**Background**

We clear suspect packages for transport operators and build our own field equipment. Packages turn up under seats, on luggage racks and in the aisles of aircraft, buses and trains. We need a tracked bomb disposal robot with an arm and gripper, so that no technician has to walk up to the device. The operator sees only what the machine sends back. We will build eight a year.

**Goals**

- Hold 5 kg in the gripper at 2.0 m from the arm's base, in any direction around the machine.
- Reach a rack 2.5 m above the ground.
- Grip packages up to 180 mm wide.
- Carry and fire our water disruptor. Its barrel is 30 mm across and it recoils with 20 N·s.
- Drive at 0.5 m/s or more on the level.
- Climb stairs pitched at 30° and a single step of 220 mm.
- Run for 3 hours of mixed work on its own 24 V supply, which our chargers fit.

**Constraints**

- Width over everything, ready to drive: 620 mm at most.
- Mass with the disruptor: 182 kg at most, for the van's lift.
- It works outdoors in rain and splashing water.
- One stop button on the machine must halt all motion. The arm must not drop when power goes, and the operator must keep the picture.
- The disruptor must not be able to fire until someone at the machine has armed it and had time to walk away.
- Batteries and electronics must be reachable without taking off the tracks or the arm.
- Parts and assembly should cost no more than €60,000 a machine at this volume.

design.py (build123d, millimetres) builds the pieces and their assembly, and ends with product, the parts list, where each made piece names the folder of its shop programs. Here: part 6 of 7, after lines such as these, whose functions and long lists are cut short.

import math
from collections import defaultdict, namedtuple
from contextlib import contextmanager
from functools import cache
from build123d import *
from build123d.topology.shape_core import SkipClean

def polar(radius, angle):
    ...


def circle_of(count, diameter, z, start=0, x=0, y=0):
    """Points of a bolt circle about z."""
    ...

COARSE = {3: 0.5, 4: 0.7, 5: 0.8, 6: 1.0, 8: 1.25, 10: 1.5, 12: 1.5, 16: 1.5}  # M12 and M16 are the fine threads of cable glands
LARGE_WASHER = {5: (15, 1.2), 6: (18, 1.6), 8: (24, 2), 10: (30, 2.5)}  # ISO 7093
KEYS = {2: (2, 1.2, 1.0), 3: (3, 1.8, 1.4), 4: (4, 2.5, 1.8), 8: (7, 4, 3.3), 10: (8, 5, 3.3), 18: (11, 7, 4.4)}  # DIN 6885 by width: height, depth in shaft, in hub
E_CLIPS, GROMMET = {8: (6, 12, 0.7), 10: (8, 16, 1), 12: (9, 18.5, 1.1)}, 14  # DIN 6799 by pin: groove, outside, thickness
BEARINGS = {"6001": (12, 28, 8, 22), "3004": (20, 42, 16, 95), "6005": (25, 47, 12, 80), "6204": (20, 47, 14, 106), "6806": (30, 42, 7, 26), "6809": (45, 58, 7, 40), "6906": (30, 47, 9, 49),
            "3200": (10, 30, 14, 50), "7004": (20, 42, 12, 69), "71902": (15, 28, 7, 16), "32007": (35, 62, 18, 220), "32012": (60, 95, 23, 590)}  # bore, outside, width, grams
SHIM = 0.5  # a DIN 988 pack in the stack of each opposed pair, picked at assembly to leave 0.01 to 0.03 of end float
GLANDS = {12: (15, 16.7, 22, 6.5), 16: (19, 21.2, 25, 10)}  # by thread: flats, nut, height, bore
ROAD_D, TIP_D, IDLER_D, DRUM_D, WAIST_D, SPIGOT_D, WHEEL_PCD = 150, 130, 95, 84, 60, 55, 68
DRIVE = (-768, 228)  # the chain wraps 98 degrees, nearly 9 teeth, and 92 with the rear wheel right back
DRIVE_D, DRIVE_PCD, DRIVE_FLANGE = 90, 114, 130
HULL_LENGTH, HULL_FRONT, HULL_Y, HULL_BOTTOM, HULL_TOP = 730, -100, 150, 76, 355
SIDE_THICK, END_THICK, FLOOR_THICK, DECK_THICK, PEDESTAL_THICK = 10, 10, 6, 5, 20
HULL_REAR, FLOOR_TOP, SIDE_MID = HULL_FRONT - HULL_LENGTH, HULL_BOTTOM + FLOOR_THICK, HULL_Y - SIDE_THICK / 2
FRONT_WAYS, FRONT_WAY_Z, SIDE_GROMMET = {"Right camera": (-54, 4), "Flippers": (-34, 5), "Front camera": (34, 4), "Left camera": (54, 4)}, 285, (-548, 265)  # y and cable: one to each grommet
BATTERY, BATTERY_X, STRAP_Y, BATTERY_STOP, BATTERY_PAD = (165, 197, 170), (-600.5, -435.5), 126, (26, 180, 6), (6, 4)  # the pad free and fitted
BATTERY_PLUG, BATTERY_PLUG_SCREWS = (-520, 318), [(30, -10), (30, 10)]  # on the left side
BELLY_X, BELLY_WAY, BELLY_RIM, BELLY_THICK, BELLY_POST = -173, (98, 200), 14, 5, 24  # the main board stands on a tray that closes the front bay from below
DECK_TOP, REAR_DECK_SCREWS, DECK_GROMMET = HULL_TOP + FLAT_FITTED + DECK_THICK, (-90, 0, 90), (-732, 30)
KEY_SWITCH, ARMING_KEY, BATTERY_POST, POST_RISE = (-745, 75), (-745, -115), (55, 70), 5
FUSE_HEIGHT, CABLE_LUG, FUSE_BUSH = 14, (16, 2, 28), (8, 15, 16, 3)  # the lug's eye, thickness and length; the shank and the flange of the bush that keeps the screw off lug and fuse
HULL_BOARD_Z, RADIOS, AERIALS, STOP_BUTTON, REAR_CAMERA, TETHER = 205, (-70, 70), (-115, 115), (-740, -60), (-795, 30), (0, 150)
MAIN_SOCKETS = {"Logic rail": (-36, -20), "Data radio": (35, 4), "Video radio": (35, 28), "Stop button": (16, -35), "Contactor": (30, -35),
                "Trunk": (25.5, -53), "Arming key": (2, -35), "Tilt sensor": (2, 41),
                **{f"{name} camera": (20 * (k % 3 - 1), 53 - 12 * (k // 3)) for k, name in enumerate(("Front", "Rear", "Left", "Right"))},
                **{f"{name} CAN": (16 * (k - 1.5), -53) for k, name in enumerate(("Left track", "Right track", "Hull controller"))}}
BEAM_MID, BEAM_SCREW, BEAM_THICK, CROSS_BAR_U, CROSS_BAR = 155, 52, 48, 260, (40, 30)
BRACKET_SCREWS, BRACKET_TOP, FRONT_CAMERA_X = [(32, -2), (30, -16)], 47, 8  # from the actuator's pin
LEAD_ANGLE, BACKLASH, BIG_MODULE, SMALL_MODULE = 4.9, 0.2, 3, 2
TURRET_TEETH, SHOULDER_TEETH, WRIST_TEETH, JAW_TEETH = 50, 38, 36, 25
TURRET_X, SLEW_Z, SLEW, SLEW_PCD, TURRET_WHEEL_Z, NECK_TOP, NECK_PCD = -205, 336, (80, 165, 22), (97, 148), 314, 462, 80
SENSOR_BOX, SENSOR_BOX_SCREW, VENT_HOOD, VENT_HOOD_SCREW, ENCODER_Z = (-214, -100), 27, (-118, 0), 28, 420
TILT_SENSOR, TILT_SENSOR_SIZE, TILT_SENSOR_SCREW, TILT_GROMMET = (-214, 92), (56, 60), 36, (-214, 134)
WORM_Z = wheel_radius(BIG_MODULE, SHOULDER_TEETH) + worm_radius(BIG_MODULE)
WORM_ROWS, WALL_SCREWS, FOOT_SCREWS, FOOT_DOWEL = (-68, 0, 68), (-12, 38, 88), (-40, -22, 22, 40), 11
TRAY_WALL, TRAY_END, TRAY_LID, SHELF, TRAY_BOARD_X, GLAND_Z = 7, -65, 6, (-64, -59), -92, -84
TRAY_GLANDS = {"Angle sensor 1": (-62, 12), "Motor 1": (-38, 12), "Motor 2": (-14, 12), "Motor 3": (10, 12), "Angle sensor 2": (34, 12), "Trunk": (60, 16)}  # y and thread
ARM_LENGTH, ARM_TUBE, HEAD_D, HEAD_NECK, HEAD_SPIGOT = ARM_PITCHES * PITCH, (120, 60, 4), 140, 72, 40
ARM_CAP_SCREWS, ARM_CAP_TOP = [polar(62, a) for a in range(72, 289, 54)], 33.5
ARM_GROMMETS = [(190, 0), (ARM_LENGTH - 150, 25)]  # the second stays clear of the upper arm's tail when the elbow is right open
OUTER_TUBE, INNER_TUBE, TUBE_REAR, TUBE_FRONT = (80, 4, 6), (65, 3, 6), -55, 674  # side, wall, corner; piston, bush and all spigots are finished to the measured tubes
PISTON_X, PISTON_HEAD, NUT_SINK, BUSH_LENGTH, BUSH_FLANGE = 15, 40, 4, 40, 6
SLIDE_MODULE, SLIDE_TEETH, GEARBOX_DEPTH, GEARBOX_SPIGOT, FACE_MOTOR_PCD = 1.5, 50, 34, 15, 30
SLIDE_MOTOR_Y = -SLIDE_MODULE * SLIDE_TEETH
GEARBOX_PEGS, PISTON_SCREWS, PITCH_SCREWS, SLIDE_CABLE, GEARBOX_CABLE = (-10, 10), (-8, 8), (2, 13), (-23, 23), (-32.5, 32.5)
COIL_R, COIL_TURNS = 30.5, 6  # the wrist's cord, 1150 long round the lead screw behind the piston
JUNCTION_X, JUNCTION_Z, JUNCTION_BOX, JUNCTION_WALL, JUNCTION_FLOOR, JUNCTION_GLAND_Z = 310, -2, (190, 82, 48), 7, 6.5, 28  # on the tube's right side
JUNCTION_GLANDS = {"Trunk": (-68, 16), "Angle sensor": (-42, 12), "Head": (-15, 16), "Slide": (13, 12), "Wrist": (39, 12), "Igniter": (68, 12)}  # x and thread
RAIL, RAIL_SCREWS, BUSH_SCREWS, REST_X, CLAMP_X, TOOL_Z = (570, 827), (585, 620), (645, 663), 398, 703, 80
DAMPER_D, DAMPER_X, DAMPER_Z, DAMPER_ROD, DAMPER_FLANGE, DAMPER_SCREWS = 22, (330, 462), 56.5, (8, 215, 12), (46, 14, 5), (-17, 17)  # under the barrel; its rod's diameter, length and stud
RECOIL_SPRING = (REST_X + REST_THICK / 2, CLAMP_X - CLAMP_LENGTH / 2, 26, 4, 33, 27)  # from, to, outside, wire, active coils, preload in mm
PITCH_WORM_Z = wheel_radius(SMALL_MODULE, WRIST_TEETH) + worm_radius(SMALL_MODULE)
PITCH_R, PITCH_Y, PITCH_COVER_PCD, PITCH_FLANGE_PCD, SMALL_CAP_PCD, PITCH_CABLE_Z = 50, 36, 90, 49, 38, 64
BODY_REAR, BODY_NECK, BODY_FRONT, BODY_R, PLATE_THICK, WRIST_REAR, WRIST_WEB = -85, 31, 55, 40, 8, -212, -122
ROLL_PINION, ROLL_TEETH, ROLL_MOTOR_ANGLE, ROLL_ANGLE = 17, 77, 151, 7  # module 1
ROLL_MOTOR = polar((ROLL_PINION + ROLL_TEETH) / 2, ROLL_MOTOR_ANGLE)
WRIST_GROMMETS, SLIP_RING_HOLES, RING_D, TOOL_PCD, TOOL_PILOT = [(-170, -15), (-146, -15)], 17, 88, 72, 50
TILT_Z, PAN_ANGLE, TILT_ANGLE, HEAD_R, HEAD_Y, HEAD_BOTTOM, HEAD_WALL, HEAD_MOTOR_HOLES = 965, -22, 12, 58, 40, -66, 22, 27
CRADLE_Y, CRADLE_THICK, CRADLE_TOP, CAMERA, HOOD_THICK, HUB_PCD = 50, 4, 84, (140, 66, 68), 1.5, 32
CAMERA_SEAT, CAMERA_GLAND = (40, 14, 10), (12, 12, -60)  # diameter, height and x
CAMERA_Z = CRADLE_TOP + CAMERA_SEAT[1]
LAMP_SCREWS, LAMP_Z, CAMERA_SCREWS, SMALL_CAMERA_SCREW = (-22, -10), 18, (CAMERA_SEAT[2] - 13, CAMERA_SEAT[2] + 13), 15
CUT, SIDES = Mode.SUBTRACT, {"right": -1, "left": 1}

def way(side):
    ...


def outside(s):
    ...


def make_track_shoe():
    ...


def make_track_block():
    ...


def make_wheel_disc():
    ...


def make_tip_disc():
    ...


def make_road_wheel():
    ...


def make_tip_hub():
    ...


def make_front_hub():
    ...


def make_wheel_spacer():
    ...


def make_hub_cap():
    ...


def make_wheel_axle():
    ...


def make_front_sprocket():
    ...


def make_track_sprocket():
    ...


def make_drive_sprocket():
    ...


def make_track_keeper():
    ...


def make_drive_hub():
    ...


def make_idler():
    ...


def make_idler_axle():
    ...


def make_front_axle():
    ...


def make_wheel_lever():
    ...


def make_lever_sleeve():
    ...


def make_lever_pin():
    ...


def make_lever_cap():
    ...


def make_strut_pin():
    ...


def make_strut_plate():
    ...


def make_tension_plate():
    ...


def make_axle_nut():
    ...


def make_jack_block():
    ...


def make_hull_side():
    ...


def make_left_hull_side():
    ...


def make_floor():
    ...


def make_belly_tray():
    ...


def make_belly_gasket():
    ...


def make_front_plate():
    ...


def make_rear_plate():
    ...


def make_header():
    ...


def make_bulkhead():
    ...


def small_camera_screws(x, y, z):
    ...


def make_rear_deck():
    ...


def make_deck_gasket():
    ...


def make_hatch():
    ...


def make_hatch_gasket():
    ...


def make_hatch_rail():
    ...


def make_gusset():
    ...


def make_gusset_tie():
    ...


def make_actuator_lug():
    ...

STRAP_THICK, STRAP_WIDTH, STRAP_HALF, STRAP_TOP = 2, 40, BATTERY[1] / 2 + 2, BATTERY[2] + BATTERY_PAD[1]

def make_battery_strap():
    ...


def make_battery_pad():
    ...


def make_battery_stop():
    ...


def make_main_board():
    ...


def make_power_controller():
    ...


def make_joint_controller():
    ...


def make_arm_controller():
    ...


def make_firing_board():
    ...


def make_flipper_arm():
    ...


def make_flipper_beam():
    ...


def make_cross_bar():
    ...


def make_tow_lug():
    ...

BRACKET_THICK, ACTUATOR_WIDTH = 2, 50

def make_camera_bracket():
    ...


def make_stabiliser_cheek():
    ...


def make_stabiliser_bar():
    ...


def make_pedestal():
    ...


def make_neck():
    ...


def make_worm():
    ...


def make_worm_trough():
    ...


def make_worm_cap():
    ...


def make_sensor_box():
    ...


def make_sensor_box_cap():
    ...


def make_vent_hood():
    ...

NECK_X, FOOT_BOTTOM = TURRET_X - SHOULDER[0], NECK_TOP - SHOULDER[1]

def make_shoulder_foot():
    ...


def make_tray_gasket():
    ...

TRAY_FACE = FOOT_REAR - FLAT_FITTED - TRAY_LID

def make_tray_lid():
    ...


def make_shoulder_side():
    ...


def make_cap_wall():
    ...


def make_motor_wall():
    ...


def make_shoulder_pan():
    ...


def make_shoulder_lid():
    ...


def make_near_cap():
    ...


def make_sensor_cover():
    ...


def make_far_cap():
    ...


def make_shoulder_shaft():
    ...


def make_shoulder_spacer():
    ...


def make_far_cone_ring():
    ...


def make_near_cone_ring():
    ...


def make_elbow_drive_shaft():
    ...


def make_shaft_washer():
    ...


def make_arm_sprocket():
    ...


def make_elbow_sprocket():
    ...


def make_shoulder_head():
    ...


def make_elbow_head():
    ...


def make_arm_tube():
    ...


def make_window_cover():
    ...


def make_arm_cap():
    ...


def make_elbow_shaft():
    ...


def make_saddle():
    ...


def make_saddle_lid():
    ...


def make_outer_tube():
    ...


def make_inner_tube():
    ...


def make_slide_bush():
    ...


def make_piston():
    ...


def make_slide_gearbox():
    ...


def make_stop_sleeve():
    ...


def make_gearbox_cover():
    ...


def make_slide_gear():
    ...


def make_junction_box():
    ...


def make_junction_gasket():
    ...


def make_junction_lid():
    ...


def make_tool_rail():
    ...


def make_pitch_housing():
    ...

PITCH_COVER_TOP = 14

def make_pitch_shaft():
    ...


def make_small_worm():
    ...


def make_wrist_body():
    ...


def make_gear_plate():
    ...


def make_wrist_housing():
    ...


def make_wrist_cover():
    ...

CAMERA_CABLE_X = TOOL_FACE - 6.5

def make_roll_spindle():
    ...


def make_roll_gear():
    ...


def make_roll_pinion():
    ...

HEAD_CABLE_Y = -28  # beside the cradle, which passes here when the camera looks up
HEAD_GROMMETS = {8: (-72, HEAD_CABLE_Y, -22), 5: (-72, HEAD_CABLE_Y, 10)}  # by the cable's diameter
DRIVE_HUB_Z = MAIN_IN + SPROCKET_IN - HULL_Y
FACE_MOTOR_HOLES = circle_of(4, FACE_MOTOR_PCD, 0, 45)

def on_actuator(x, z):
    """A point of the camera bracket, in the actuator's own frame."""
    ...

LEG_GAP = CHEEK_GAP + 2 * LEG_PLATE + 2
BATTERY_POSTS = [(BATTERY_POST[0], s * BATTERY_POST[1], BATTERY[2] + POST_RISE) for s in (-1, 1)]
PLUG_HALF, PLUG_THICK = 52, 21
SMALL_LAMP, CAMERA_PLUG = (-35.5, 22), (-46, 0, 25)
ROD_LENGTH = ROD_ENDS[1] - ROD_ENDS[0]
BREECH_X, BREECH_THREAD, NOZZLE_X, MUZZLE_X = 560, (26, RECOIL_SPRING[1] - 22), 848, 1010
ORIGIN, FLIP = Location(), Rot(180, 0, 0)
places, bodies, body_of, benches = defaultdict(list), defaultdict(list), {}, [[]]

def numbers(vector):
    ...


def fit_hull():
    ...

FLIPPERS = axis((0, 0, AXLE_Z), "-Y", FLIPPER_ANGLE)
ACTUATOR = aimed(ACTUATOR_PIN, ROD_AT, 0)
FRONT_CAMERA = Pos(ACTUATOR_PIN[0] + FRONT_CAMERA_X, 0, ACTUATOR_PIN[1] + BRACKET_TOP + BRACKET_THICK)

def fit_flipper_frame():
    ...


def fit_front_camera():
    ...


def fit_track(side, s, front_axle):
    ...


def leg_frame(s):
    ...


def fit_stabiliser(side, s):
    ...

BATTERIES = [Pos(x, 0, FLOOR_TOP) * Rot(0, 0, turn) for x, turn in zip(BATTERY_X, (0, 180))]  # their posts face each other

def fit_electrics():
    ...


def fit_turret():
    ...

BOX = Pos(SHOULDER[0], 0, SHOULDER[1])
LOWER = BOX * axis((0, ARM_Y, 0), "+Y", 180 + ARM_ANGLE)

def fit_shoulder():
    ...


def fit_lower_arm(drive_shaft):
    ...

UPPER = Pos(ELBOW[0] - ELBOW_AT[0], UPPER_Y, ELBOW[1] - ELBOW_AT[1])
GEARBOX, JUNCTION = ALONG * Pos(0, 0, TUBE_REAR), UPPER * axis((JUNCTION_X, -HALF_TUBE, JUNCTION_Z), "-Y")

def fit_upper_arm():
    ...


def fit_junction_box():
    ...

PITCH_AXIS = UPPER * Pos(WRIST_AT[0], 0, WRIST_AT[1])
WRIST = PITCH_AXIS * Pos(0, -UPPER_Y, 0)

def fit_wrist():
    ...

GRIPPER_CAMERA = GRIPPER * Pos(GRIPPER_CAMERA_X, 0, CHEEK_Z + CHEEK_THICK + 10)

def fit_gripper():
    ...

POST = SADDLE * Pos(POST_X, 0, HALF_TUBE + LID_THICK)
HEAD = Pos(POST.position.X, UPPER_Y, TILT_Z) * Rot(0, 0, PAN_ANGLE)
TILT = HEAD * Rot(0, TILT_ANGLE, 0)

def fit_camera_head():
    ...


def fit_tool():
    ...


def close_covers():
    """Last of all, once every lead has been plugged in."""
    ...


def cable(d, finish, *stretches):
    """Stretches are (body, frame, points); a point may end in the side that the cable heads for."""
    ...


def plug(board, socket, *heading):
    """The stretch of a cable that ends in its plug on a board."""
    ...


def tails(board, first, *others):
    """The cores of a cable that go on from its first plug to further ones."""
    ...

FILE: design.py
# Rails
#   Battery, 24 V: two 12.8 V 40 Ah lithium iron phosphate blocks in series, by a 100 A fuse on the plus post and a plug that isolates them, to the power unit, which the key switch turns on.
#     A shoulder bush keeps the fuse's screw off its lug and its top face, so that all current passes the element. The tether socket charges the blocks through the same unit.
#   Drives, 24 V, 90 A at most: power unit, contactor, fuse block. The main board lets the tracks or the arm run, not both. Branches:
#     40 A, 6 mm2, to each track driver (400 W, 45 A for 2 s; brake and encoder in the motor's cable);
#     20 A, 2.5 mm2, to the hull's power controller (turret 100 W with its brake and ring encoder, flippers 100 W, stabilisers 2 x 40 W with their encoders, in turn);
#     30 A, 4 mm2, up the neck to the shoulder's power controller (shoulder 2 x 100 W, elbow 100 W, each limited to 7.6 A; their brakes, two angle sensors);
#     from there 15 A, 1.5 mm2, in the trunk to the arm controller in the junction box (slide 40 W, pan and tilt 5 W each, elbow sensor);
#     from there 5 A, 0.5 mm2, in the coiled cord to the wrist's joint controller (pitch 60 W and its sensor, roll 20 W and its brake; jaws 60 W by the slip ring).
#       A temperature sensor on that board cuts the current to pitch and jaws before it overheats.
#     The controllers make their 5 V from this rail; the absolute sensors keep the pose while it is off, and the turret's counts its turns.
#   Stop button: one contact in series with the contactor's coil, which the main board's watchdog also opens; all brakes close without power. The other cuts the armed supply.
#   Logic, 12 V, 8 A: power unit to main board, radios, contactor coil, tilt sensor, six cameras and their lamps.
#   Signals (12 V fused at 2 A, CAN, two videos, armed 12 V): main board, neck, shoulder's controller, trunk, arm controller. That feeds the main camera and its zoom,
#     and passes 12 V, CAN and the gripper's video on to the wrist. Each board has a TVS array at its bus socket; sockets that differ in their supply pins differ in series or pin count.
#   Armed 12 V, fused at 1 A: through the arming key, the stop button and a switch on the main board, and only to the firing board. That switch needs both a plain timer,
#     which runs out 50 s after key and button are closed, and the main processor, on the operator's command; until then the firing board is dead and its capacitor empty.
#     That charges to 0.15 J in 10 s, and is emptied in half a second when the supply drops. A relay holds both of the igniter's leads off the circuit and shorted together;
#     it fires when the board's own processor, on two further commands, has closed that relay and then a transistor.
#   Each cable holds its return core, and is tied to the wall behind each grommet; ties and plugs aren't drawn
def lay_hull_cables():
    via = lambda *points: ("hull", ORIGIN, *points)
    post, (rear, front) = FLOOR_TOP + BATTERY[2] + POST_RISE + 2, [(place * Pos(*BATTERY_POST)).position.X for place in BATTERIES]
    power, driver, contacts = FLOOR_TOP + 50, FLOOR_TOP + 36, lambda x, y: (x + 10, y, DECK_TOP - 42, "+X")
    strap, strap_front, leg_x, way_z = FLOOR_TOP + STRAP_TOP + STRAP_THICK, BATTERY_X[1] + STRAP_WIDTH / 2, *SIDE_GROMMET
    pole = lambda end, side: (BATTERY_PLUG[0] + end * PLUG_HALF, HULL_Y - SIDE_THICK - PLUG_THICK / 2, BATTERY_PLUG[1] + side * 10, "+X")
    # the rear deck's cables follow the right side, so that the batteries lift out
    lane = lambda k: [(x, -120 - 9 * (k % 2), 304 + 10 * (k // 2), "+X") for x in (-665, -290)] + [(-225, -112 - 9 * (k % 2), 262 + 10 * (k // 2))]
    # over the bulkhead, under the turret's motor
    from_strap = lambda y: [(strap_front, y, strap + 14, "+X"), (-335, y, 268, "+X")]

    def front_way(name):
        return [(x, FRONT_WAYS[name][0], FRONT_WAY_Z, "+X") for x in (HULL_FRONT - END_THICK - 2, HULL_FRONT + 4)]

    def bight(socket):
        """The slack over a plug of the main board, which lets the belly tray down by 120."""
        x, y = MAIN_SOCKETS[socket]
        return [(BELLY_X + x, y + math.copysign(v, y), z) for v, z in ((22, 140), (75, 165), (22, 190))]

    from_main = lambda socket, *points: (plug("main", socket, "+Z"), via(*bight(socket), *points))
    to_main = lambda socket, *points: (via(*points, *bight(socket)[::-1]), plug("main", socket, "-Z"))

    cable(7, "red", via((rear + 4, 70, post), ((rear + front) / 2, 58, post + 8), (front - 4, 70, post)))
    cable(7, "red", via((front - CABLE_LUG[2], -70, post + FUSE_HEIGHT + 2, "-X"), (-560, -40, 305), (-598, 50, 324), (-615, 106, 328, "+Y"), pole(-1, 1)))
    cable(7, "black", via((rear - 4, -66, post), (-580, -30, 282), (-614, 40, 300), (-620, 100, 308, "+Y"), pole(-1, -1)))
    cable(7, "red", via(pole(1, 1), (-420, 131, 318), (-375, 132, 280), (-335, 126, 262), (-302, 88, 250), (-298, 45, 200), (-300, 30, power, "-Z")))
    cable(7, "black", via(pole(1, -1), (-425, 120, 302), (-380, 110, 283), (-335, 98, 268), (-296, 62, 262), (-292, -10, 215), (-300, -30, power, "-Z")))
    cable(7, "red", via(*from_strap(44), (-272, 40, 215), (-266, 32, power, "-Z")))
    cable(7, "red", via((BATTERY_X[1], 42, strap + 58, "+Z"), (BATTERY_X[1], 15, 340, "-Y"), (BATTERY_X[1], -12, strap + 45, "-Z")))
    cable(7, "red", via(*from_strap(-72), (-270, -100, 205), (-258, -112, driver, "-Z")))
    cable(7, "red", via(*from_strap(-10), (-250, 55, 215), (-258, 112, driver, "-Z")))
    cable(5, "black", *to_main("Logic rail", (-250, 10, power, "+Z"), (-236, 0, 185)))
    cable(6, "red", via(*from_strap(-30), (-290, 30, 238), (-300, 62, 215)), plug("hull", "Drive rail", "-Z"))
    cable(4, "grey", *from_main("Hull controller CAN", (-215, -45, 205), (-285, -45, 200)), plug("hull", "CAN", "-Z"))
    for side, s in SIDES.items():
        name, channel = side.title(), 4 if s > 0 else 1
        cable(7, "black", via((-280, s * 45, power, "+Z"), (-280, s * 68, 156), (-280, s * 92, driver, "-Z")))
        cable(4, "grey", *from_main(f"{name} track CAN", (-228, s * 30 - 20, 198), (-246, s * 78, 160), (-248, s * 85, driver, "-Z")))
        cable(9, "black", via((-308, s * 115, driver, "+Z"), (-318, s * 124, 200), (-362, s * 126, 243, "-X"), (-560, s * 120, 232, "-X"), (-660, s * 116, 232), (DRIVE[0] + DRIVE_D / 2, s * 112, DRIVE[1], "-X")))
        cable(5, "black", plug("hull", f"Motor {channel}", "+Z"),
              via((-308, s * 75, 242), (-360, s * 116, 262, "-X"), (leg_x + 25, s * 116, way_z, "-X"), *[(leg_x, s * y, way_z, outside(s)) for y in (140, 160)], (leg_x, s * 200, 240), (leg_x, s * 229, 190), (leg_x, s * 230, 130)),
              (f"{side} stabiliser actuator", leg_frame(s), (-7, -40, 0, "+X")))
        cable(4, "black", via((HULL_REAR + 32, s * 100, 326, "+X"), (-778, s * 108, 328), (REAR_CAMERA[0], s * 115, DECK_TOP - 19, "+Z")))
        cable(4, "grey", *to_main("Video radio" if s > 0 else "Data radio", (HULL_REAR + 32, s * 35, 326, "+X"), (-735, s * 35, 324, "+X"), (-702, s * 35 - 35, 312, "-Y"), (-698, -90, 308), *lane(s > 0), (-150, s * 12 - 20, 215)))
        cable(4, "black", *from_main(f"{name} camera", (-150, s * 50, 245), *front_way(f"{name} camera"), (-62, s * 54, 205), (-35, s * 54, 150), (10, s * 54, 132)),
              ("flippers", FLIPPERS, (90, 20, -s * 58), (BEAM_MID, 0, -s * 76, "+Z" if s < 0 else "-Z"), (BEAM_MID, 0, -s * 94)))
    cable(5, "black", via((HULL_REAR + 22, *TETHER, "+X"), (-730, -60, 140), (-690, -120, 140, "+X"), (-440, -118, 110, "+X"), (-385, -118, 102, "+X"), (-349, -133, 96, "+X"), (-335, -100, 130), (-312, -62, 160), (-315, -10, power, "-Z")))
    cable(5, "yellow", *to_main("Stop button", contacts(*STOP_BUTTON), (-706, -88, 314), *lane(2), (-165, -45, 220)))
    cable(4, "red", *to_main("Arming key", contacts(*ARMING_KEY), *lane(3), (-180, -50, 225)))
    cable(4, "black", *to_main("Rear camera", (REAR_CAMERA[0] - CAMERA_PLUG[0], REAR_CAMERA[1], DECK_TOP + CAMERA_PLUG[2], "+X"), *[(*DECK_GROMMET, z, "-Z") for z in (DECK_TOP + 3, 345)], (-708, -10, 326), (-700, -85, 324, "-Y"), *lane(4), (-180, 30, 220)))
    cable(4, "yellow", via(contacts(*KEY_SWITCH), (-696, 35, 324, "-Y"), (-694, -90, 328, "-Y"), *lane(5)[:2], (-262, -100, 262), (-280, -20, 200), (-283, 0, power, "-Z")))
    cable(4, "yellow", *to_main("Contactor", *from_strap(68), (-235, 45, 255), (-160, -20, 225)))
    cable(6, "black", plug("hull", "Motor 3", "+Z"), via((-305, 0, 245), (-316, -70, 252), (-319, -90, TURRET_WHEEL_Z - 28, "+Z")))
    cable(3, "grey", via((SENSOR_BOX[0] + 6, -70, 420, "-Y"), (SENSOR_BOX[0] + 5, -84, 419, "-Y"), (SENSOR_BOX[0], -92, 400, "-Z"), (SENSOR_BOX[0], -92, 340, "-Z"), (-250, -85, 250), (-295, 15, 195)), plug("hull", "Angle sensor 1", "-Z"))
    cable(5, "black", *to_main("Tilt sensor", (TILT_SENSOR[0], TILT_SENSOR[1] + TILT_SENSOR_SIZE[1] / 2, 405, "+Y"), (*TILT_GROMMET, 385, "-Z"), (*TILT_GROMMET, 275, "-Z"), (-185, 70, 225)))
    cable(5, "black", plug("hull", "Motor 2", "+Z"), via((-180, -30, 266), *front_way("Flippers"), (-66, -26, 272)), ("flipper actuator", ACTUATOR, (62, -8, -52), (70, 0, -32, "+Z")))
    cable(4, "black", *from_main("Front camera", (-165, 30, 245), *front_way("Front camera"), (-74, 44, 320, "+Z")), ("flipper actuator", FRONT_CAMERA, (-30, 48, 0), (-58, 24, 24), (*CAMERA_PLUG, "+X")))
    for n in (1, 2, 3, 4):
        tails("hull", f"Motor {n}", f"Encoder {n}", *["Brake 1"] * (n == 3))

    # both hang free for 300 under the foot, to twist with the turret and to follow the tray's lid out
    def neck(s):
        low = FOOT_BOTTOM + TRAY_WALL + 6.5
        return "turret", BOX, (NECK_X + 2, s * 6, -170), (NECK_X - 3, s * 6, -112, "+Z"), (TRAY_END - 3, s * 8, low, "-X"), (-83, s * 16, low), (-92, s * 44, low)

    cable(8, "black", via(*from_strap(-52), (-240, -15, 245), (TURRET_X, 6, 295, "+Z")), neck(1), plug("tray", "Drive rail", "-Z"))
    cable(7, "grey", *from_main("Trunk", (-180, -20, 225), (TURRET_X, -6, 295, "+Z")), neck(-1), plug("tray", "Signals in", "-Z"))


def lay_arm_cables():
    def out_of_tray(name):
        y, m = TRAY_GLANDS[name]
        return "turret", BOX, (TRAY_FACE + 10, y, GLAND_Z, "-X"), (TRAY_FACE - GLANDS[m][2], y, GLAND_Z, "-X")

    def junction_gland(name, heading):
        x, m = JUNCTION_GLANDS[name]
        ends = [(x, y - JUNCTION_BOX[1] / 2, JUNCTION_GLAND_Z, heading) for y in (10, -GLANDS[m][2])]
        return "elbow", JUNCTION, *(ends if heading == "-Y" else ends[::-1])

    def shoulder_loop(y):
        """Round the far cap, and so 400 longer than the straight way: it unwinds as the arm rises, which needs 210."""
        turn = lambda angles: [(u, y, v) for u, v in (polar(66, a) for a in angles)]
        return ("turret", BOX, (-192, y - 36, -72), (-150, y, -66, "+X"), *turn(range(270, 406, 45))), ("shoulder", BOX, *turn((450, 490)))

    def elbow_loop(shift):
        """530 long; the unfolded elbow needs 350."""
        return ("shoulder", LOWER, (x1 + shift, y1 + 2, -24, "-Z")), ("elbow", UPPER, (233 + shift, -12, -240), (200 + shift, -40, -290), (165 + shift, -68, -230), (230 + shift, -68, -120))

    (x0, y0), (x1, y1) = ARM_GROMMETS
    for n, (y, finish) in enumerate(zip(WORM_ROWS, ("#4a3520", "#4a3520", "#a08a28")), 1):
        gland = TRAY_GLANDS[f"Motor {n}"][0]
        cable(5, finish, plug("tray", f"Motor {n}", "+Z"), ("turret", BOX, (-96, gland + 6, -86)), out_of_tray(f"Motor {n}"), ("turret", BOX, (-192, (gland + y) / 2, -45), (-215, y, 18), (-250, y, WORM_Z - 28, "+Z")))
        tails("tray", f"Motor {n}", f"Encoder {n}", f"Brake {min(n, 2)}")
    cable(3.5, "black", plug("tray", "Angle sensor 1", "+Z"), ("turret", BOX, (-104, 20, -90), (-106, -48, -89)), out_of_tray("Angle sensor 1"), ("turret", BOX, (-172, -90, -66), (-100, -128, -30), (-13, -138, -6, "+X")))
    cable(3.5, "black", plug("tray", "Angle sensor 2", "+Z"), ("turret", BOX, (-106, 38, -89)), out_of_tray("Angle sensor 2"), *shoulder_loop(138),
          ("shoulder", LOWER, (120, 58, -14), (150, 68, 15), (120, 66, 62), (55, 55, 82), (0, 13, ARM_TUBE[1] + ARM_CAP_TOP + 3, "-Y")))
    trunk = out_of_tray("Trunk")
    for socket in ("Drive out", "Signals out"):
        cable(4, "grey", plug("tray", socket, "+Z"), ("turret", BOX, (-98, -36, -89), (-102, 42, -89), trunk[2]))
    cable(9, "#a08a28", trunk, *shoulder_loop(128),
          ("shoulder", LOWER, (x0 - 70, y0 + 12, -28), (x0 - 28, y0, -28, "+X"), (x0, y0, 0, "+Z"), (x0 + 30, y0, 30, "+X"), (x1 - 60, y0, 30, "+X"), (x1, y1, 0, "-Z")), *elbow_loop(0), junction_gland("Trunk", "+Y"))
    for socket in ("Drive rail", "Signals"):
        cable(4, "grey", junction_gland("Trunk", "+Y")[:2] + junction_gland("Trunk", "+Y")[3:], ("elbow", JUNCTION, (-56, -14, 38)), plug("arm", socket, "-Z"))
    cable(3.5, "black", ("shoulder", LOWER, (ARM_LENGTH, -13, ARM_TUBE[1] + ARM_CAP_TOP + 3, "-Y"), (ARM_LENGTH - 55, -55, 82), (ARM_LENGTH - 120, -66, 62), (x1 - 10, -68, 15), (x1 - 14, -56, -8, "+Y"), (x1 - 14, y1 - 15, -8, "+Y")),
          *elbow_loop(-14), junction_gland("Angle sensor", "+Y"), ("elbow", JUNCTION, (-55, 0, 38)), plug("arm", "Angle sensor", "-Z"))

    cable(4, "grey", plug("arm", "Firing link", "+Z"), ("elbow", JUNCTION, (28, -10, 38)), plug("firing", "Firing link", "-Z"))
    cable(4, "red", plug("firing", "Igniter", "+Z"), junction_gland("Igniter", "-Y"),
          ("elbow", UPPER, (395, -85, -90), (425, -100, -55), (440, -72, 50), (465, -28, 128)), ("recoil", UPPER, (510, 0, 108), (BREECH_X, 0, TOOL_Z, "+X")))
    cable(4, "black", plug("arm", "Motor 1", "+Z"), ("elbow", JUNCTION, (0, -16, 36)), junction_gland("Slide", "-Y"),
          ("elbow", UPPER, (318, -88, -88), (280, -108, -80), (190, -102, -25), (110, SLIDE_MOTOR_Y, 0, "-X"), (TUBE_REAR + 115, SLIDE_MOTOR_Y, 0, "-X")))

    # one multicore serves the head; its turn and a quarter round the post takes up half a turn each way
    multicore, split = junction_gland("Head", "-Y"), (-45, -24, -14)
    for socket in ("Motor 2", "Motor 3", "Camera"):
        cable(3, "grey", plug("arm", socket, "+Z"), ("elbow", JUNCTION, (-22, -12, 38), multicore[2]))
    spiral = [(*polar(45, -90 - 45 * k), 13 + 1.3 * k) for k in range(10)]
    cable(8, "black", multicore, ("elbow", UPPER, (295, -98, -98, "-Y"), (285, -124, -60, "+Z"), (240, -108, 35), (190, -58, 62)), ("elbow", POST, *spiral),
          ("camera pan", HEAD, (-85, -15, -76), (-118, HEAD_CABLE_Y, -50), (*HEAD_GROMMETS[8], "+X"), split))
    cable(3, "grey", ("camera pan", HEAD, split, (-15, -22, -8), (10, -8, HEAD_BOTTOM + HEAD_WALL + 24, "-Z")))
    cable(3, "grey", ("camera pan", HEAD, split, (-20, -24, 4), (0, HEAD_Y - HEAD_WALL - 24, 6, "+Y")))
    cable(5, "black", ("camera pan", HEAD, split, (-38, -24, 0), (*HEAD_GROMMETS[5], "-X"), (-118, HEAD_CABLE_Y, 8), (-150, -8, 45)), ("camera tilt", TILT, (-125, 0, 60), (-84, 0, 64), (CAMERA_GLAND[2], 0, CAMERA_Z - CAMERA_GLAND[1], "+Z")))
    for s in SIDES.values():
        lamp = s * (CAMERA[1] / 2 + HOOD_THICK + 18)
        cable(2.5, "black", ("camera tilt", TILT * Pos(0, 0, CAMERA_Z), (-55, s * 20, 0, "-Z"), (-52, s * 36, -9), (-42, lamp, 8), (-2, lamp, LAMP_Z, "+X")))

    # tied at the gearbox and in the piston, the cord's coils open from a pitch of 7 to 90 and stay 16 clear of the lead screw
    start, count = TUBE_REAR + GEARBOX_SPIGOT + 4, 6 * COIL_TURNS
    coil = [(start + (PISTON_X - 10 - start) * k / count, *polar(COIL_R, 135 + 60 * k)) for k in range(1, count)]
    (x0, y0), (x1, y1) = WRIST_GROMMETS
    cable(5, "black", plug("arm", "Wrist", "+Z"), ("elbow", JUNCTION, (0, 12, 39), (34, -8, 38)), junction_gland("Wrist", "-Y"),
          ("elbow", UPPER, (342, -92, -92), (290, -118, -88), (110, -110, -15), (0, -78, 50), (-95, -52, 64), (-122, -38, 48), (TUBE_REAR - GEARBOX_DEPTH - 4, *GEARBOX_CABLE, "+X"), (TUBE_REAR + 4, *GEARBOX_CABLE, "+X"), *coil),
          ("slide", UPPER, (PISTON_X + 2, *SLIDE_CABLE, "+X"), (90, *SLIDE_CABLE, "+X"), (600, -24, 23, "+X")),
          ("slide", PITCH_AXIS, (-50, -25.5, PITCH_CABLE_Z, "+X"), (-28, -45, PITCH_CABLE_Z, "-Y")),
          ("wrist pitch", WRIST, (-70, 38, 56, "-X"), (-230, 30, 54), (-262, 10, 75, "+Z"), (-210, -10, 100, "+X"), (x0, y0, 47, "-Z"), (-174, -22, 5)), plug("wrist", "Trunk", "-Z"))

    # the pitch motor's and its sensor's cores join that cable in the pitch housing
    cable(4, "black", ("slide", PITCH_AXIS, (-155, 0, PITCH_WORM_Z, "-X"), (-168, -12, 55), (-140, -23, 57, "+X"), (-90, -24, 62, "+X"), (-50, -25.5, PITCH_CABLE_Z, "+X")))
    cable(3, "black", ("slide", PITCH_AXIS, (0, PITCH_Y + PITCH_COVER_TOP + 3, 13, "+Z"), (-8, 48, 66), (-14, 33, 78, "-Y"), (-20, -33, 78, "-Y"), (-27, -43, 71), (-34, -32, PITCH_CABLE_Z)))
    tails("wrist", "Trunk", "Motor 2", "Angle sensor")
    tails("wrist", "Motor 1", "Brake")
    cable(5, "black", plug("wrist", "Motor 1", "+Z"), ("wrist pitch", WRIST, (x1, y1, 38, "+Z"), (x1, y1, 49, "+Z"), (-110, -32, 66, "+X"), (-5, ROLL_MOTOR[0], 58, "+X"), (15, ROLL_MOTOR[0], ROLL_MOTOR[1] + 20, "-Z")))
    for socket in ("Motor 3", "Camera"):
        cable(4, "grey", plug("wrist", socket, "+Z"), ("wrist pitch", WRIST, (WRIST_WEB - 22, 0, 0, "+X")))
    cable(4, "grey", ("wrist roll", WRIST, (WRIST_WEB + 22, 0, 0, "+X"), (-25, 0, 0, "+X")))
    cable(2.5, "black", ("wrist roll", WRIST * Rot(ROLL_ANGLE, 0, 0), (WRIST_WEB + 22, 0, 4, "+X"), (-33, 0, 4, "+X"), (-28, 0, 11, "+Z"), (-22, 0, 17.5, "+X"), (55, 0, 17.5, "+X"),
                         (CAMERA_CABLE_X, 0, 25, "+Z"), (CAMERA_CABLE_X, 0, RING_D / 2 + 2, "+Z")), ("wrist roll", GRIPPER_CAMERA, (*CAMERA_PLUG, "+X")))

def lay_out():
    front_axle = fit_hull()
    fit_flipper_frame()
    for side, s in SIDES.items():
        fit_track(side, s, front_axle)
        fit_stabiliser(side, s)
    fit_electrics()
    fit_turret()
    fit_front_camera()
    fit_lower_arm(fit_shoulder())
    fit_upper_arm()
    fit_junction_box()
    fit_wrist()
    fit_gripper()
    fit_camera_head()
    fit_tool()
    close_covers()
    lay_hull_cables()
    lay_arm_cables()


# ======== What each piece is made of, or bought as
ALLOY, HARD_ALLOY, SHEET, ACETAL = "aluminium 6061-T6", "aluminium 7075-T6", "aluminium 5052-H32", "acetal (POM)"
BLUE, BLACK, DARK, BRIGHT, PLATED = "#0b57b5 paint", "#17181b paint", "#2e2b27 paint", "aluminium", "zinc steel"
MADE = {
    (ALLOY, BLUE): ["Floor", "Hull side", "Left hull side", "Front plate", "Rear plate", "Header", "Rear deck", "Hatch", "Gusset", "Gusset tie", "Actuator lug", "Pedestal", "Vent hood", "Wheel disc", "Tip disc", "Front hub",
                    "Flipper arm", "Cross bar", "Tow lug", "Strut plate", "Stabiliser cheek", "Belly tray"],
    (ALLOY, "#2e2b27 aluminium"): ["Road wheel", "Track keeper"],
    (ALLOY, DARK): ["Tip hub", "Wheel spacer", "Flipper beam"],
    (ALLOY, BLACK): ["Shoulder foot", "Tray lid", "Shoulder side", "Cap wall", "Motor wall", "Shoulder lid", "Near cap", "Far cap", "Sensor cover", "Worm cap", "Shoulder head", "Elbow head", "Arm tube", "Arm cap",
                     "Saddle", "Saddle lid", "Slide gearbox", "Gearbox cover", "Tool rail", "Tool rest", "Pitch housing", "Pitch cover", "Small worm cap", "Wrist body", "Gear plate", "Wrist housing",
                     "Wrist cover", "Gripper base", "Gripper cheek", "Bearing block", "Camera foot", "Camera post", "Head housing", "Head cover", "Tilt hub", "Stabiliser bar",
                     "Window cover", "Junction box", "Junction lid", "Pan hub", "Bearing retainer"],
    (ALLOY, "#d39a32 aluminium"): ["Camera seat"],
    (ALLOY, "#4a2426 paint"): ["Outer tube"],
    (ALLOY, "#17181b aluminium"): ["Inner tube"],
    (ALLOY, BRIGHT): ["Bulkhead", "Battery stop", "Hatch rail", "Hub cap", "Neck", "Sensor box", "Sensor box cap", "Worm trough", "Shoulder spacer", "Tool clamp", "Tool bracket", "Jaw tip", "Lever cap"],
    (HARD_ALLOY, BLACK): ["Outer link", "Inner link", "Jaw", "Jaw pad"],
    (HARD_ALLOY, BRIGHT): ["Roll spindle", "Drive hub"],
    (SHEET, BLACK): ["Shoulder pan", "Camera cradle", "Camera hood"],
    (SHEET, BRIGHT): ["Camera bracket", "Battery strap"],
    ("structural steel S355", BLUE): ["Wheel lever", "Lever sleeve", "Tension plate"],
    ("steel C45", BLUE): ["Jack block"],
    ("steel C45", PLATED): ["Axle nut", "Strut pin", "Wheel axle", "Shaft washer"],
    ("alloy steel 42CrMo4", PLATED): ["Idler axle", "Lever pin"],
    ("steel C45", "blackened steel"): ["Front sprocket", "Track sprocket", "Drive sprocket", "Arm sprocket", "Elbow sprocket", "Slide gear", "Roll gear", "Roll pinion"],
    ("alloy steel 42CrMo4", "steel"): ["Front axle", "Shoulder shaft", "Elbow drive shaft", "Elbow shaft", "Pitch shaft", "Worm", "Small worm"],
    ("steel C45", "steel"): ["Far cone ring", "Near cone ring"],
    ("structural steel S355", "steel"): ["Track shoe"],
    ("spring steel", "#a3a597 steel"): ["Recoil spring", "Return spring"],
    (ACETAL, "#2a2722 plastic"): ["Idler", "Piston", "Slide bush", "Stop sleeve"],
    ("rubber NR", "#3a3731 rubber"): ["Track block"],
    ("rubber NBR", "black rubber"): ["Jaw rubber"],
    ("rubber EPDM", "black rubber"): ["Tray gasket", "Junction gasket", "Deck gasket", "Belly gasket"],
    ("foam", "black rubber"): ["Hatch gasket", "Battery pad"],
    ("FR4", "green"): ["Main board", "Power controller", "Joint controller", "Arm controller", "Firing board"],
}


def tapped(side, points, m, depth):
    return [{"male": False, "d": m, "pitch": COARSE[m], "from": list(p), "to": numbers(Vector(*p) - way(side) * depth)} for p in points]


def stud(d, pitch, z0, z1, male=True):
    return [{"male": male, "d": d, "pitch": pitch, "from": [0, 0, z0], "to": [0, 0, z1]}]


def breech_thread(male):
    return [{"male": male, "d": BREECH_THREAD[0], "pitch": 1.5, "from": [RECOIL_SPRING[1] + male, 0, 0], "to": [BREECH_THREAD[1] - 2 * (not male), 0, 0]}]


BRACKET_HOLES = [on_actuator(*p) for p in BRACKET_SCREWS]
# what is bought: its parts as (piece, material, finish, grams, threads)
BOUGHT = {
    "roller chain ISO 606 10B-1, 136 links, K1 lugs on the outer links": [("Main chain", "steel", "#5a4f43 steel", 2540)],
    "roller chain ISO 606 10B-1, 62 links, K1 lugs on the outer links": [("Flipper chain", "steel", "#5a4f43 steel", 1160)],
    "roller chain ISO 606 10B-2, 85 links, with an M12 chain turnbuckle and two anchors": [("Arm chain", "steel", "steel", 2750)],
    **{f"throated worm wheel, module {module}, {teeth} teeth, right hand, centrifugally cast aluminium bronze, finish-bored": [(name, "bronze", "bronze", grams)] for name, module, teeth, grams in (
        ("Turret wheel", BIG_MODULE, TURRET_TEETH, 2175), ("Shoulder wheel", BIG_MODULE, SHOULDER_TEETH, 1570), ("Pitch wheel", SMALL_MODULE, WRIST_TEETH, 610), ("Jaw wheel", SMALL_MODULE, JAW_TEETH, 215))},
    "throated worm wheel, module 3, 38 teeth, right hand, centrifugally cast aluminium bronze, finish-bored with two keyways": [("Elbow wheel", "bronze", "bronze", 1360)],
    "brushless gear motor 24 V 400 W 3000 rpm, planetary 45:1, with spring brake, encoder and shaft seal": [
        ("Track motor", "steel", BLACK, 4900), ("Track motor shaft", "steel", "steel", 350, tapped("+Z", [(0, 0, DRIVE_HUB_Z + 18)], 10, 20))],
    "DC gear motor 24 V 100 W 3000 rpm, right-angle planetary 24:1, with brake and encoder": [("Turret gearmotor", "steel", BLACK, 2100), ("Turret gearmotor shaft", "steel", "steel", 40)],
    "DC gear motor 24 V 100 W 3000 rpm, planetary 60:1, with brake and encoder": [
        ("Arm gearmotor", "steel", BLACK, 1750), ("Arm gearmotor adapter", "aluminium", BRIGHT, 20), ("Arm gearmotor shaft", "steel", "steel", 40)],
    **{f"DC gear motor 24 V 60 W 8000 rpm, planetary {ratio}:1, with encoder": [(name, "steel", BLACK, 430), (f"{name} shaft", "steel", "steel", 13)] for name, ratio in (("Small gearmotor", 111), ("Pitch gearmotor", 139))},
    "DC gear motor 24 V 40 W 3000 rpm, planetary 10:1, with encoder": [
        ("Slide gearmotor", "steel", BLACK, 620, tapped("+Z", FACE_MOTOR_HOLES, 4, 10)), ("Slide motor shaft", "steel", "steel", 30, tapped("+Z", [(0, 0, 28)], 5, 10.5))],
    "DC gear motor 24 V 20 W 3000 rpm, planetary 100:1, with brake and encoder": [("Roll gearmotor", "steel", "#1b2230 paint", 660, tapped("+Z", FACE_MOTOR_HOLES, 4, 10)), ("Roll motor shaft", "steel", "steel", 20)],
    "worm gear motor 24 V 5 W, 8 rpm, with slip clutch and potentiometer": [
        ("Head gearmotor", "steel", "steel", 170, tapped("+Z", circle_of(2, 2 * HEAD_MOTOR_HOLES, 0), 4, 12)), ("Head gearmotor shaft", "steel", "steel", 10)],
    "lead screw Tr16 x 4 with machined journal and flanged bronze nut": [("Lead screw", "steel", "steel", 790, tapped("-Z", [(0, 0, -28)], 5, 10.5)), ("Lead screw nut", "bronze", "bronze", 250)],
    "linear actuator 24 V 100 W, 2.5 kN at 16 mm/s, 175 mm stroke, self-locking to 6 kN, with end switches and potentiometer": [
        ("Flipper actuator", "aluminium", "#d5d3d6 paint", 1900, [t for s in (-1, 1) for t in tapped(outside(s), [(u, s * ACTUATOR_WIDTH / 2, v) for u, v in BRACKET_HOLES], 5, 9.5)]),
        ("Flipper actuator head", "aluminium", "#2b2826 paint", 700), ("Flipper actuator rod", "steel", "stainless steel", 700)],
    "in-line linear actuator 24 V 40 W, 36 mm tube, 2.2 kN at 3 mm/s, 100 mm stroke, 270 closed, self-locking to 5 kN, with bushed eyes and encoder": [
        ("Stabiliser actuator", "steel", BLACK, 800), ("Stabiliser rod", "steel", "stainless steel", 230)],
    **{f"spacer sleeve 12.2 x 18 x {length}": [(f"{name} eye spacer", "acetal (POM)", "black plastic", grams)] for name, length, grams in (("Short", 9, 1.8), ("Long", 20, 4))},
    "sealed spring strut with damper, 160 mm between eyes, 23 mm stroke, 30 N/mm, 250 N preload": [("Strut", "aluminium", BLUE, 380), ("Strut rod", "steel", "stainless steel", 260)],
    "rubber buffer 40 x 60 with two M8 inserts": [("Stabiliser foot", "rubber", "black rubber", 110, [t for s, side in ((1, "+Z"), (-1, "-Z")) for t in tapped(side, [(0, 0, s * LEG_GAP / 2)], 8, 12)])],
    "crossed roller bearing 80 x 165 x 22 with bolt holes, sealed": [("Slewing ring outer", "steel", "steel", 1500), ("Slewing ring inner", "steel", "steel", 1100)],
    "shaft seal DIN 3760 110 x 130 x 10": [("Lip seal 110x130", "rubber NBR", "black rubber", 50)],
    "shaft seal DIN 3760 70 x 95 x 10": [("Lip seal 70x95", "rubber NBR", "black rubber", 38)],
    "shaft seal DIN 3760 AS 40 x 62 x 7, with dust lip": [("Lip seal 40x62", "rubber NBR", "black rubber", 17)],
    "needle thrust bearing AXK 3552 with two washers AS 3552, 35 x 52 x 4": [("Thrust bearing", "steel", "steel", 19), ("Thrust washer", "steel", "steel", 9)],
    "composite bush 12 x 14 x 15": [("Rod bush", "steel", "bronze", 4.5)],
    "flanged composite bush 12 x 14 x 9": [("Bush 12x14x9", "steel", "bronze", 4)],
    "flanged composite bush 16 x 18 x 12": [("Bush 16x18x12", "steel", "bronze", 6)],
    "flanged plain bush 35 x 39 x 12, flange 47 x 2, plastic": [("Bush 35x39x12", "PA6", "grey plastic", 6)],
    "wrapped composite bush 35 x 39 x 30": [("Bush 35x39x30", "steel", "bronze", 53)],
    "retaining clip for a 60 mm shaft, 2 thick": [("Circlip 60", "spring steel", "blackened spring steel", 13)],
    "retaining clip for a 30 mm shaft, 1.5 thick": [("Circlip 30", "spring steel", "blackened spring steel", 3)],
    "shoulder screw 12 x 12, M10": [("Shoulder screw", "steel", "stainless steel", 26, stud(10, 1.5, 0, -9.5))],
    "retaining clip for a 20 mm shaft, 1.2 thick": [("Circlip 20", "spring steel", "blackened spring steel", 1.3)],
    "magnet screw M10 x 20 for an angle sensor: stainless, with a diametric magnet in its head": [("Magnet screw", "stainless steel 304", "stainless steel", 35, stud(10, 1.5, 0, -20))],
    "hardened stainless guide shaft 12 h6 x 434, both ends tapped M6": [("Guide rod", "steel", "stainless steel", 375, tapped("+Z", [(0, 0, ROD_LENGTH)], 6, 16) + tapped("-Z", [(0, 0, 0)], 6, 16))],
    "hydraulic recoil damper, 22 mm tube with flange, 90 mm stroke, 220 N s/m both ways, 120 J a stroke": [
        ("Recoil damper", "steel", "blackened steel", 210), ("Damper rod", "steel", "chrome", 90, stud(6, 1, 0, DAMPER_ROD[2]))],
    "polyurethane tube 11.5 x 16, 90 Shore A, 167 long": [("Recoil buffer", "TPU", "black rubber", 18)],
    "polyurethane tube 11.5 x 16, 90 Shore A, 56 long": [("Return buffer", "TPU", "black rubber", 6)],
    "spacer sleeve 3.2 x 6 x 6": [("Standoff", "brass", "brass", 1)],
    "spacer sleeve 3.2 x 6 x 24": [("Long standoff", "brass", "brass", 4)],
    "push-in duckbill drain valve for a 7 mm hole": [("Drain valve", "rubber", "black rubber", 0.4)],
    "spacer sleeve 10.5 x 18 x 21": [("Shackle spacer", "aluminium", BRIGHT, 10)],
    **{f"sealing grommet IP67 for a 14 mm hole and a {d} mm cable": [(f"Sealing grommet {d}", "rubber", "black rubber", 1)] for d in (4, 5, 8, 9)},
    "push-in rubber grommet for a 7 mm hole, bore 5.2": [("Small grommet", "rubber", "black rubber", 0.2)],
    "blanking plug M16 x 1.5 with sealing ring, IP68": [("Blanking plug", "PA6", "black plastic", 2, stud(16, 1.5, 0, -6))],
    "wide D shackle 10 mm, 1 t": [("Shackle", "steel", "#e9e9e6 paint", 165)],
    "tommy screw M10": [("Tommy screw", "steel", "stainless steel", 110, stud(10, 1.5, 0, 12))],
    "water disruptor, 20 mm, recoil 20 N s, barrel with nozzle": [("Disruptor", "steel", "stainless steel", 690, breech_thread(True)), ("Disruptor nozzle", "aluminium", "#17a5d8 paint", 330)],
    "screw-on breech M26 x 1.5 with electric igniter, for that disruptor": [("Disruptor breech", "steel", "stainless steel", 350, breech_thread(False))],
    "lithium iron phosphate battery 12.8 V 40 Ah, 197 x 165 x 170, with built-in protection for two in series and 100 A peaks": [("Battery", "ABS", "dark grey plastic", 5500, tapped("+Z", BATTERY_POSTS, 6, 12))],
    "bolt-on terminal fuse 58 V 100 A": [("Terminal fuse", "PA6", "black plastic", 18)],
    "crimp cable lug 16 mm2 with an M8 eye, tinned": [("Cable lug", "copper", "tin", 8)],
    "insulating shoulder bush 6.2 x 8 x 15, flange 16 x 3, glass-filled PPS": [("Insulating bush", "PPS-GF40", "red plastic", 1.3)],
    "two-pole battery connector 120 A, socket and plug": [("Battery socket", "PC", "grey plastic", 70), ("Battery plug", "PC", "grey plastic", 70)],
    "fuse block 32 V with bolt-down fuses of 40, 40, 30 and 20 A": [("Fuse block", "PA6", "black plastic", 160)],
    "spacer sleeve 5.2 x 8 x 2": [("Gasket sleeve", "brass", "brass", 0.3)],
    "brushless motor driver 24 V 60 A with CAN and brake output": [("Track driver", "aluminium", BRIGHT, 380)],
    "power unit 24 V 100 A: remote main switch, low-voltage cut-off, charger input, 12 V 8 A converter, fused outlets": [("Power unit", "aluminium", BRIGHT, 750)],
    "contactor 12 V coil, 120 A": [("Contactor", "PA6", "black plastic", 330)],
    "radio modem 12 V 8 W, data and video": [("Radio", "aluminium", BRIGHT, 160)],
    "whip aerial with M16 x 1 stud and nut": [("Aerial", "steel", "black plastic", 60, stud(16, 1, 0, -14)), ("Aerial nut", "brass", "brass", 6, stud(16, 1, 0, 5, False))],
    "latching mushroom stop switch for a 22 mm hole, 2 NC, 24 V 3 A": [("Stop button", "PA6", "red plastic", 28, stud(22, 1.5, 0, -13)), ("Stop contacts", "PA6", "grey plastic", 32, stud(22, 1.5, -5, -13, False))],
    "key switch for a 22 mm hole, 1 NO, 24 V 3 A": [("Key switch", "steel", "chrome", 45, stud(22, 1.5, 0, -13)), ("Key switch contacts", "PA6", "grey plastic", 32, stud(22, 1.5, -5, -13, False))],
    "key switch for a 22 mm hole, 1 NO, 24 V 3 A, key free only when off": [
        ("Arming key", "steel", "chrome", 45, stud(22, 1.5, 0, -13)), ("Arming key contacts", "PA6", "grey plastic", 32, stud(22, 1.5, -5, -13, False))],
    "circular flange socket with cap, size 16, 10 poles, 20 A": [("Tether socket", "aluminium", "#4b4f3c paint", 45)],
    "colour camera 12 V 4 W, sealed, with lamp and microphone": [("Small camera", "aluminium", "#ecebe6 paint", 170, tapped("-Z", small_camera_screws(0, 0, 0), 4, 9.5)), ("Small camera lamp", "aluminium", BRIGHT, 50),
                                                                ("Small camera plug", "PA6", "black plastic", 4)],
    "bullet camera 19 mm, 12 V 1 W, sealed": [("Side camera", "aluminium", BLACK, 25)],
    "zoom camera 12 V 6 W, sealed, with microphone": [("Main camera", "aluminium", BLACK, 650, tapped("-Z", [(x, 0, 0) for x in CAMERA_SCREWS], 5, 8) + [
        t for s in (-1, 1) for t in tapped(outside(s), [(x, s * CAMERA[1] / 2, LAMP_Z) for x in LAMP_SCREWS], 4, 8)])],
    "LED spot lamp 12 V 3 W, sealed": [("Head lamp", "aluminium", BRIGHT, 70)],
    "magnetic angle sensor 5 V, absolute, sealed, for a magnet 0.5 to 2 mm away": [("Angle sensor", "aluminium", "#b9b7b0 paint", 20)],
    "magnetic encoder ring 100 x 118 x 8, absolute": [("Encoder ring", "aluminium", BRIGHT, 70)],
    "read head 5 V for a magnetic encoder ring, gap 0.1 to 0.5 mm, with a battery-backed turn counter": [("Encoder head", "PA6", "black plastic", 25)],
    "two-axis tilt sensor 12 V 0.5 W, sealed, with foot": [("Tilt sensor", "aluminium", BRIGHT, 220)],
    "capsule slip ring 22 mm, 12 ways, 24 V 2 A each": [("Slip ring", "PA6", "black plastic", 25), ("Slip ring rotor", "PA6", "black plastic", 5)],
}
SCREW_STANDARDS = {"Cap": "ISO4762", "Button": "ISO7380", "Sunk": "ISO10642", "Set": "ISO4026", "Hex": "ISO4017"}
BEARING_KINDS = {"6806": "thin section ball bearing", "6809": "thin section ball bearing", "6906": "thin section ball bearing", "3200": "double row angular contact ball bearing",
                 "3004": "double row angular contact ball bearing", "7004": "angular contact ball bearing", "71902": "angular contact ball bearing", "32007": "taper roller bearing", "32012": "taper roller bearing"}


def standard_part(name):
    """The entry of a screw, washer, key, pin or bearing ring, from its name."""
    kind, size = name.split()[0], name.split()[-1]
    steel = lambda text, grams: {"bought": text, "material": "steel", "finish": "stainless steel", "grams": round(grams, 1)}
    if kind in SCREW_STANDARDS:
        return {"bought": f"{SCREW_STANDARDS[kind]} {size}", "finish": "stainless steel"}
    if kind == "Bearing":
        size = name.split()[1]
        bore, outside, width, grams = BEARINGS[size]
        return steel(f"{BEARING_KINDS[size]} {size}, {bore} x {outside} x {width}", grams * (0.4 if "inner" in name else 0.6)) if size in BEARING_KINDS else {"bought": f"BEARING {size}"}
    if kind == "Large":
        outside, thick = LARGE_WASHER[int(size[1:])]
        return steel(f"large washer ISO 7093 {size}", outside**2 * thick * 0.0054)
    if kind == "Shim":
        bore, outside = map(int, size.split("x"))
        return steel(f"shim rings DIN 988 {bore} x {outside}, picked at assembly, about {SHIM} in all", (outside**2 - bore**2) * SHIM * 0.0062)
    if kind in ("Key", "Pin"):
        d, length = map(int, size.split("x"))
        return steel(f"parallel key DIN 6885 A {d} x {KEYS[d][0]} x {length}", d * KEYS[d][0] * length * 0.0074) if kind == "Key" else steel(f"headed pin {d} h11 with clip groove, grip {length}", d * d * (length + 8) * 0.0062)
    return {"bought": {"Washer": f"ISO7089 {size}", "Lock": f"ISO10511 {size}", "Dowel": f"ISO2338 {size}", "Gland": f"GLAND {size}"}.get(kind) or f"DIN6799 {E_CLIPS[int(size)][0]}"}


# Over 20 degrees of pitch on the tilt sensor, the main board lets the tracks run only with the arm so far forward; folded, it would tip back off a stair's nose
STAIR_POSE = {"turret": 0, "shoulder": 150, "elbow": 150, "slide": 0, "wrist pitch": 0}
# Until both stabilisers' encoders read down, the main board stops any move that takes the gripper further than this from the centre line, and the legs
# rise only once it is back inside. With 5 kg the centre of mass then stays 70 inside the tracks' edge, enough for a side slope of 8 degrees
SIDE_REACH = 500


def rolling(chain):
    """How far the plain wheels turn while so much chain passes."""
    wheels = {"idler": IDLER_D, "rear wheel": ROAD_D, "road wheel 1": ROAD_D, "road wheel 2": ROAD_D}
    return {f"{side} {wheel}": round(360 * chain / (math.pi * d)) for side in SIDES for wheel, d in wheels.items()}


def piece_list():
    pieces = {name: {"folder": name.lower().replace(" ", "_"), "material": material, "finish": finish} for (material, finish), names in MADE.items() for name in names}
    for text, parts in BOUGHT.items():
        for name, material, finish, grams, *threads in parts:
            pieces[name] = {"bought": text, "material": material, "finish": finish, "grams": grams, **({"threads": threads[0]} if threads else {}), **({"flexible": True} if "Circlip" in name else {})}
    return {name: pieces.get(name) or standard_part(name) for name in places}


if __name__ == "__main__":
    lay_out()
    assembly = Compound(children=[
        *[place * make_floor() for place in places["Floor"]],  # Floor
        *[place * make_belly_tray() for place in places["Belly tray"]],  # Belly tray
        *[place * make_belly_gasket() for place in places["Belly gasket"]],  # Belly gasket
        *[place * make_hull_side() for place in places["Hull side"]],  # Hull side
        *[place * make_left_hull_side() for place in places["Left hull side"]],  # Left hull side
        *[place * make_bulkhead() for place in places["Bulkhead"]],  # Bulkhead
        *[place * make_tension_plate() for place in places["Tension plate"]],  # Tension plate
        *[place * make_axle_nut() for place in places["Axle nut"]],  # Axle nut
        *[place * make_jack_block() for place in places["Jack block"]],  # Jack block
        *[place * make_rear_plate() for place in places["Rear plate"]],  # Rear plate
        *[place * make_front_plate() for place in places["Front plate"]],  # Front plate
        *[place * make_header() for place in places["Header"]],  # Header
        *[place * make_actuator_lug() for place in places["Actuator lug"]],  # Actuator lug
        *[place * make_gusset() for place in places["Gusset"]],  # Gusset
        *[place * make_gusset_tie() for place in places["Gusset tie"]],  # Gusset tie
        *[place * make_front_axle() for place in places["Front axle"]],  # Front axle
        *[place * make_flipper_arm() for place in places["Flipper arm"]],  # Flipper arm
        *[place * make_flipper_beam() for place in places["Flipper beam"]],  # Flipper beam
        *[place * make_cross_bar() for place in places["Cross bar"]],  # Cross bar
        *[place * make_tow_lug() for place in places["Tow lug"]],  # Tow lug
        *[place * make_camera_bracket() for place in places["Camera bracket"]],  # Camera bracket
        *[place * make_drive_hub() for place in places["Drive hub"]],  # Drive hub
        *[place * make_drive_sprocket() for place in places["Drive sprocket"]],  # Drive sprocket
        *[place * make_track_sprocket() for place in places["Track sprocket"]],  # Track sprocket
        *[place * make_idler_axle() for place in places["Idler axle"]],  # Idler axle
        *[place * make_idler() for place in places["Idler"]],  # Idler
        *[place * make_road_wheel() for place in places["Road wheel"]],  # Road wheel
        *[place * make_wheel_axle() for place in places["Wheel axle"]],  # Wheel axle
        *[place * make_wheel_disc() for place in places["Wheel disc"]],  # Wheel disc
        *[place * make_hub_cap() for place in places["Hub cap"]],  # Hub cap
        *[place * make_lever_pin() for place in places["Lever pin"]],  # Lever pin
        *[place * make_wheel_lever() for place in places["Wheel lever"]],  # Wheel lever
        *[place * make_lever_sleeve() for place in places["Lever sleeve"]],  # Lever sleeve
        *[place * make_lever_cap() for place in places["Lever cap"]],  # Lever cap
        *[place * make_strut_plate() for place in places["Strut plate"]],  # Strut plate
        *[place * make_strut_pin() for place in places["Strut pin"]],  # Strut pin
        *[place * make_tip_hub() for place in places["Tip hub"]],  # Tip hub
        *[place * make_tip_disc() for place in places["Tip disc"]],  # Tip disc
        *[place * make_wheel_spacer() for place in places["Wheel spacer"]],  # Wheel spacer
        *[place * make_front_hub() for place in places["Front hub"]],  # Front hub
        *[place * make_front_sprocket() for place in places["Front sprocket"]],  # Front sprocket
        *[place * make_track_shoe() for place in places["Track shoe"]],  # Track shoe
        *[place * make_track_block() for place in places["Track block"]],  # Track block
        *[place * make_track_keeper() for place in places["Track keeper"]],  # Track keeper
        *[place * make_stabiliser_cheek() for place in places["Stabiliser cheek"]],  # Stabiliser cheek
        *[place * make_stabiliser_bar() for place in places["Stabiliser bar"]],  # Stabiliser bar
        *[place * make_main_board() for place in places["Main board"]],  # Main board
        *[place * make_power_controller() for place in places["Power controller"]],  # Power controller
        *[place * make_battery_stop() for place in places["Battery stop"]],  # Battery stop
        *[place * make_battery_strap() for place in places["Battery strap"]],  # Battery strap
        *[place * make_battery_pad() for place in places["Battery pad"]],  # Battery pad
        *[place * make_rear_deck() for place in places["Rear deck"]],  # Rear deck
        *[place * make_deck_gasket() for place in places["Deck gasket"]],  # Deck gasket
        *[place * make_hatch_rail() for place in places["Hatch rail"]],  # Hatch rail
        *[place * make_pedestal() for place in places["Pedestal"]],  # Pedestal
        *[place * make_neck() for place in places["Neck"]],  # Neck
        *[place * make_sensor_box() for place in places["Sensor box"]],  # Sensor box
        *[place * make_sensor_box_cap() for place in places["Sensor box cap"]],  # Sensor box cap
        *[place * make_vent_hood() for place in places["Vent hood"]],  # Vent hood
        *[place * make_worm_trough() for place in places["Worm trough"]],  # Worm trough
        *[place * make_worm() for place in places["Worm"]],  # Worm
        *[place * make_worm_cap() for place in places["Worm cap"]],  # Worm cap
        *[place * make_hatch_gasket() for place in places["Hatch gasket"]],  # Hatch gasket
        *[place * make_hatch() for place in places["Hatch"]],  # Hatch
        *[place * make_shoulder_foot() for place in places["Shoulder foot"]],  # Shoulder foot
        *[place * make_shoulder_side() for place in places["Shoulder side"]],  # Shoulder side
        *[place * make_tray_gasket() for place in places["Tray gasket"]],  # Tray gasket
        *[place * make_tray_lid() for place in places["Tray lid"]],  # Tray lid
        *[place * make_shoulder_pan() for place in places["Shoulder pan"]],  # Shoulder pan
        *[place * make_cap_wall() for place in places["Cap wall"]],  # Cap wall
        *[place * make_motor_wall() for place in places["Motor wall"]],  # Motor wall
        *[place * make_shoulder_shaft() for place in places["Shoulder shaft"]],  # Shoulder shaft
        *[place * make_far_cap() for place in places["Far cap"]],  # Far cap
        *[place * make_far_cone_ring() for place in places["Far cone ring"]],  # Far cone ring
        *[place * make_shoulder_spacer() for place in places["Shoulder spacer"]],  # Shoulder spacer
        *[place * make_elbow_drive_shaft() for place in places["Elbow drive shaft"]],  # Elbow drive shaft
        *[place * make_near_cone_ring() for place in places["Near cone ring"]],  # Near cone ring
        *[place * make_near_cap() for place in places["Near cap"]],  # Near cap
        *[place * make_shaft_washer() for place in places["Shaft washer"]],  # Shaft washer
        *[place * make_sensor_cover() for place in places["Sensor cover"]],  # Sensor cover
        *[place * make_shoulder_lid() for place in places["Shoulder lid"]],  # Shoulder lid
        *[place * make_arm_tube() for place in places["Arm tube"]],  # Arm tube
        *[place * make_shoulder_head() for place in places["Shoulder head"]],  # Shoulder head
        *[place * make_elbow_head() for place in places["Elbow head"]],  # Elbow head
        *[place * make_elbow_shaft() for place in places["Elbow shaft"]],  # Elbow shaft
        *[place * make_arm_sprocket() for place in places["Arm sprocket"]],  # Arm sprocket
        *[place * make_elbow_sprocket() for place in places["Elbow sprocket"]],  # Elbow sprocket
        *[place * make_window_cover() for place in places["Window cover"]],  # Window cover
        *[place * make_arm_cap() for place in places["Arm cap"]],  # Arm cap
        *[place * make_saddle() for place in places["Saddle"]],  # Saddle
        *[place * make_outer_tube() for place in places["Outer tube"]],  # Outer tube
        *[place * make_slide_bush() for place in places["Slide bush"]],  # Slide bush
        *[place * make_tool_rail() for place in places["Tool rail"]],  # Tool rail
        *[place * make_piston() for place in places["Piston"]],  # Piston
        *[place * make_inner_tube() for place in places["Inner tube"]],  # Inner tube
        *[place * make_slide_gearbox() for place in places["Slide gearbox"]],  # Slide gearbox
        *[place * make_stop_sleeve() for place in places["Stop sleeve"]],  # Stop sleeve
        *[place * make_slide_gear() for place in places["Slide gear"]],  # Slide gear
        *[place * make_gearbox_cover() for place in places["Gearbox cover"]],  # Gearbox cover
        *[place * make_saddle_lid() for place in places["Saddle lid"]],  # Saddle lid
        *[place * make_junction_box() for place in places["Junction box"]],  # Junction box
        *[place * make_arm_controller() for place in places["Arm controller"]],  # Arm controller
        *[place * make_firing_board() for place in places["Firing board"]],  # Firing board
        *[place * make_junction_gasket() for place in places["Junction gasket"]],  # Junction gasket
        *[place * make_junction_lid() for place in places["Junction lid"]],  # Junction lid
        *[place * make_wrist_body() for place in places["Wrist body"]],  # Wrist body
        *[place * make_roll_spindle() for place in places["Roll spindle"]],  # Roll spindle
        *[place * make_gear_plate() for place in places["Gear plate"]],  # Gear plate
        *[place * make_roll_gear() for place in places["Roll gear"]],  # Roll gear
        *[place * make_roll_pinion() for place in places["Roll pinion"]],  # Roll pinion
        *[place * make_wrist_housing() for place in places["Wrist housing"]],  # Wrist housing
        *[place * make_wrist_cover() for place in places["Wrist cover"]],  # Wrist cover
        *[place * make_joint_controller() for place in places["Joint controller"]],  # Joint controller
        *[place * make_pitch_shaft() for place in places["Pitch shaft"]],  # Pitch shaft
        *[place * make_pitch_housing() for place in places["Pitch housing"]],  # Pitch housing
        *[place * make_small_worm() for place in places["Small worm"]],  # Small worm
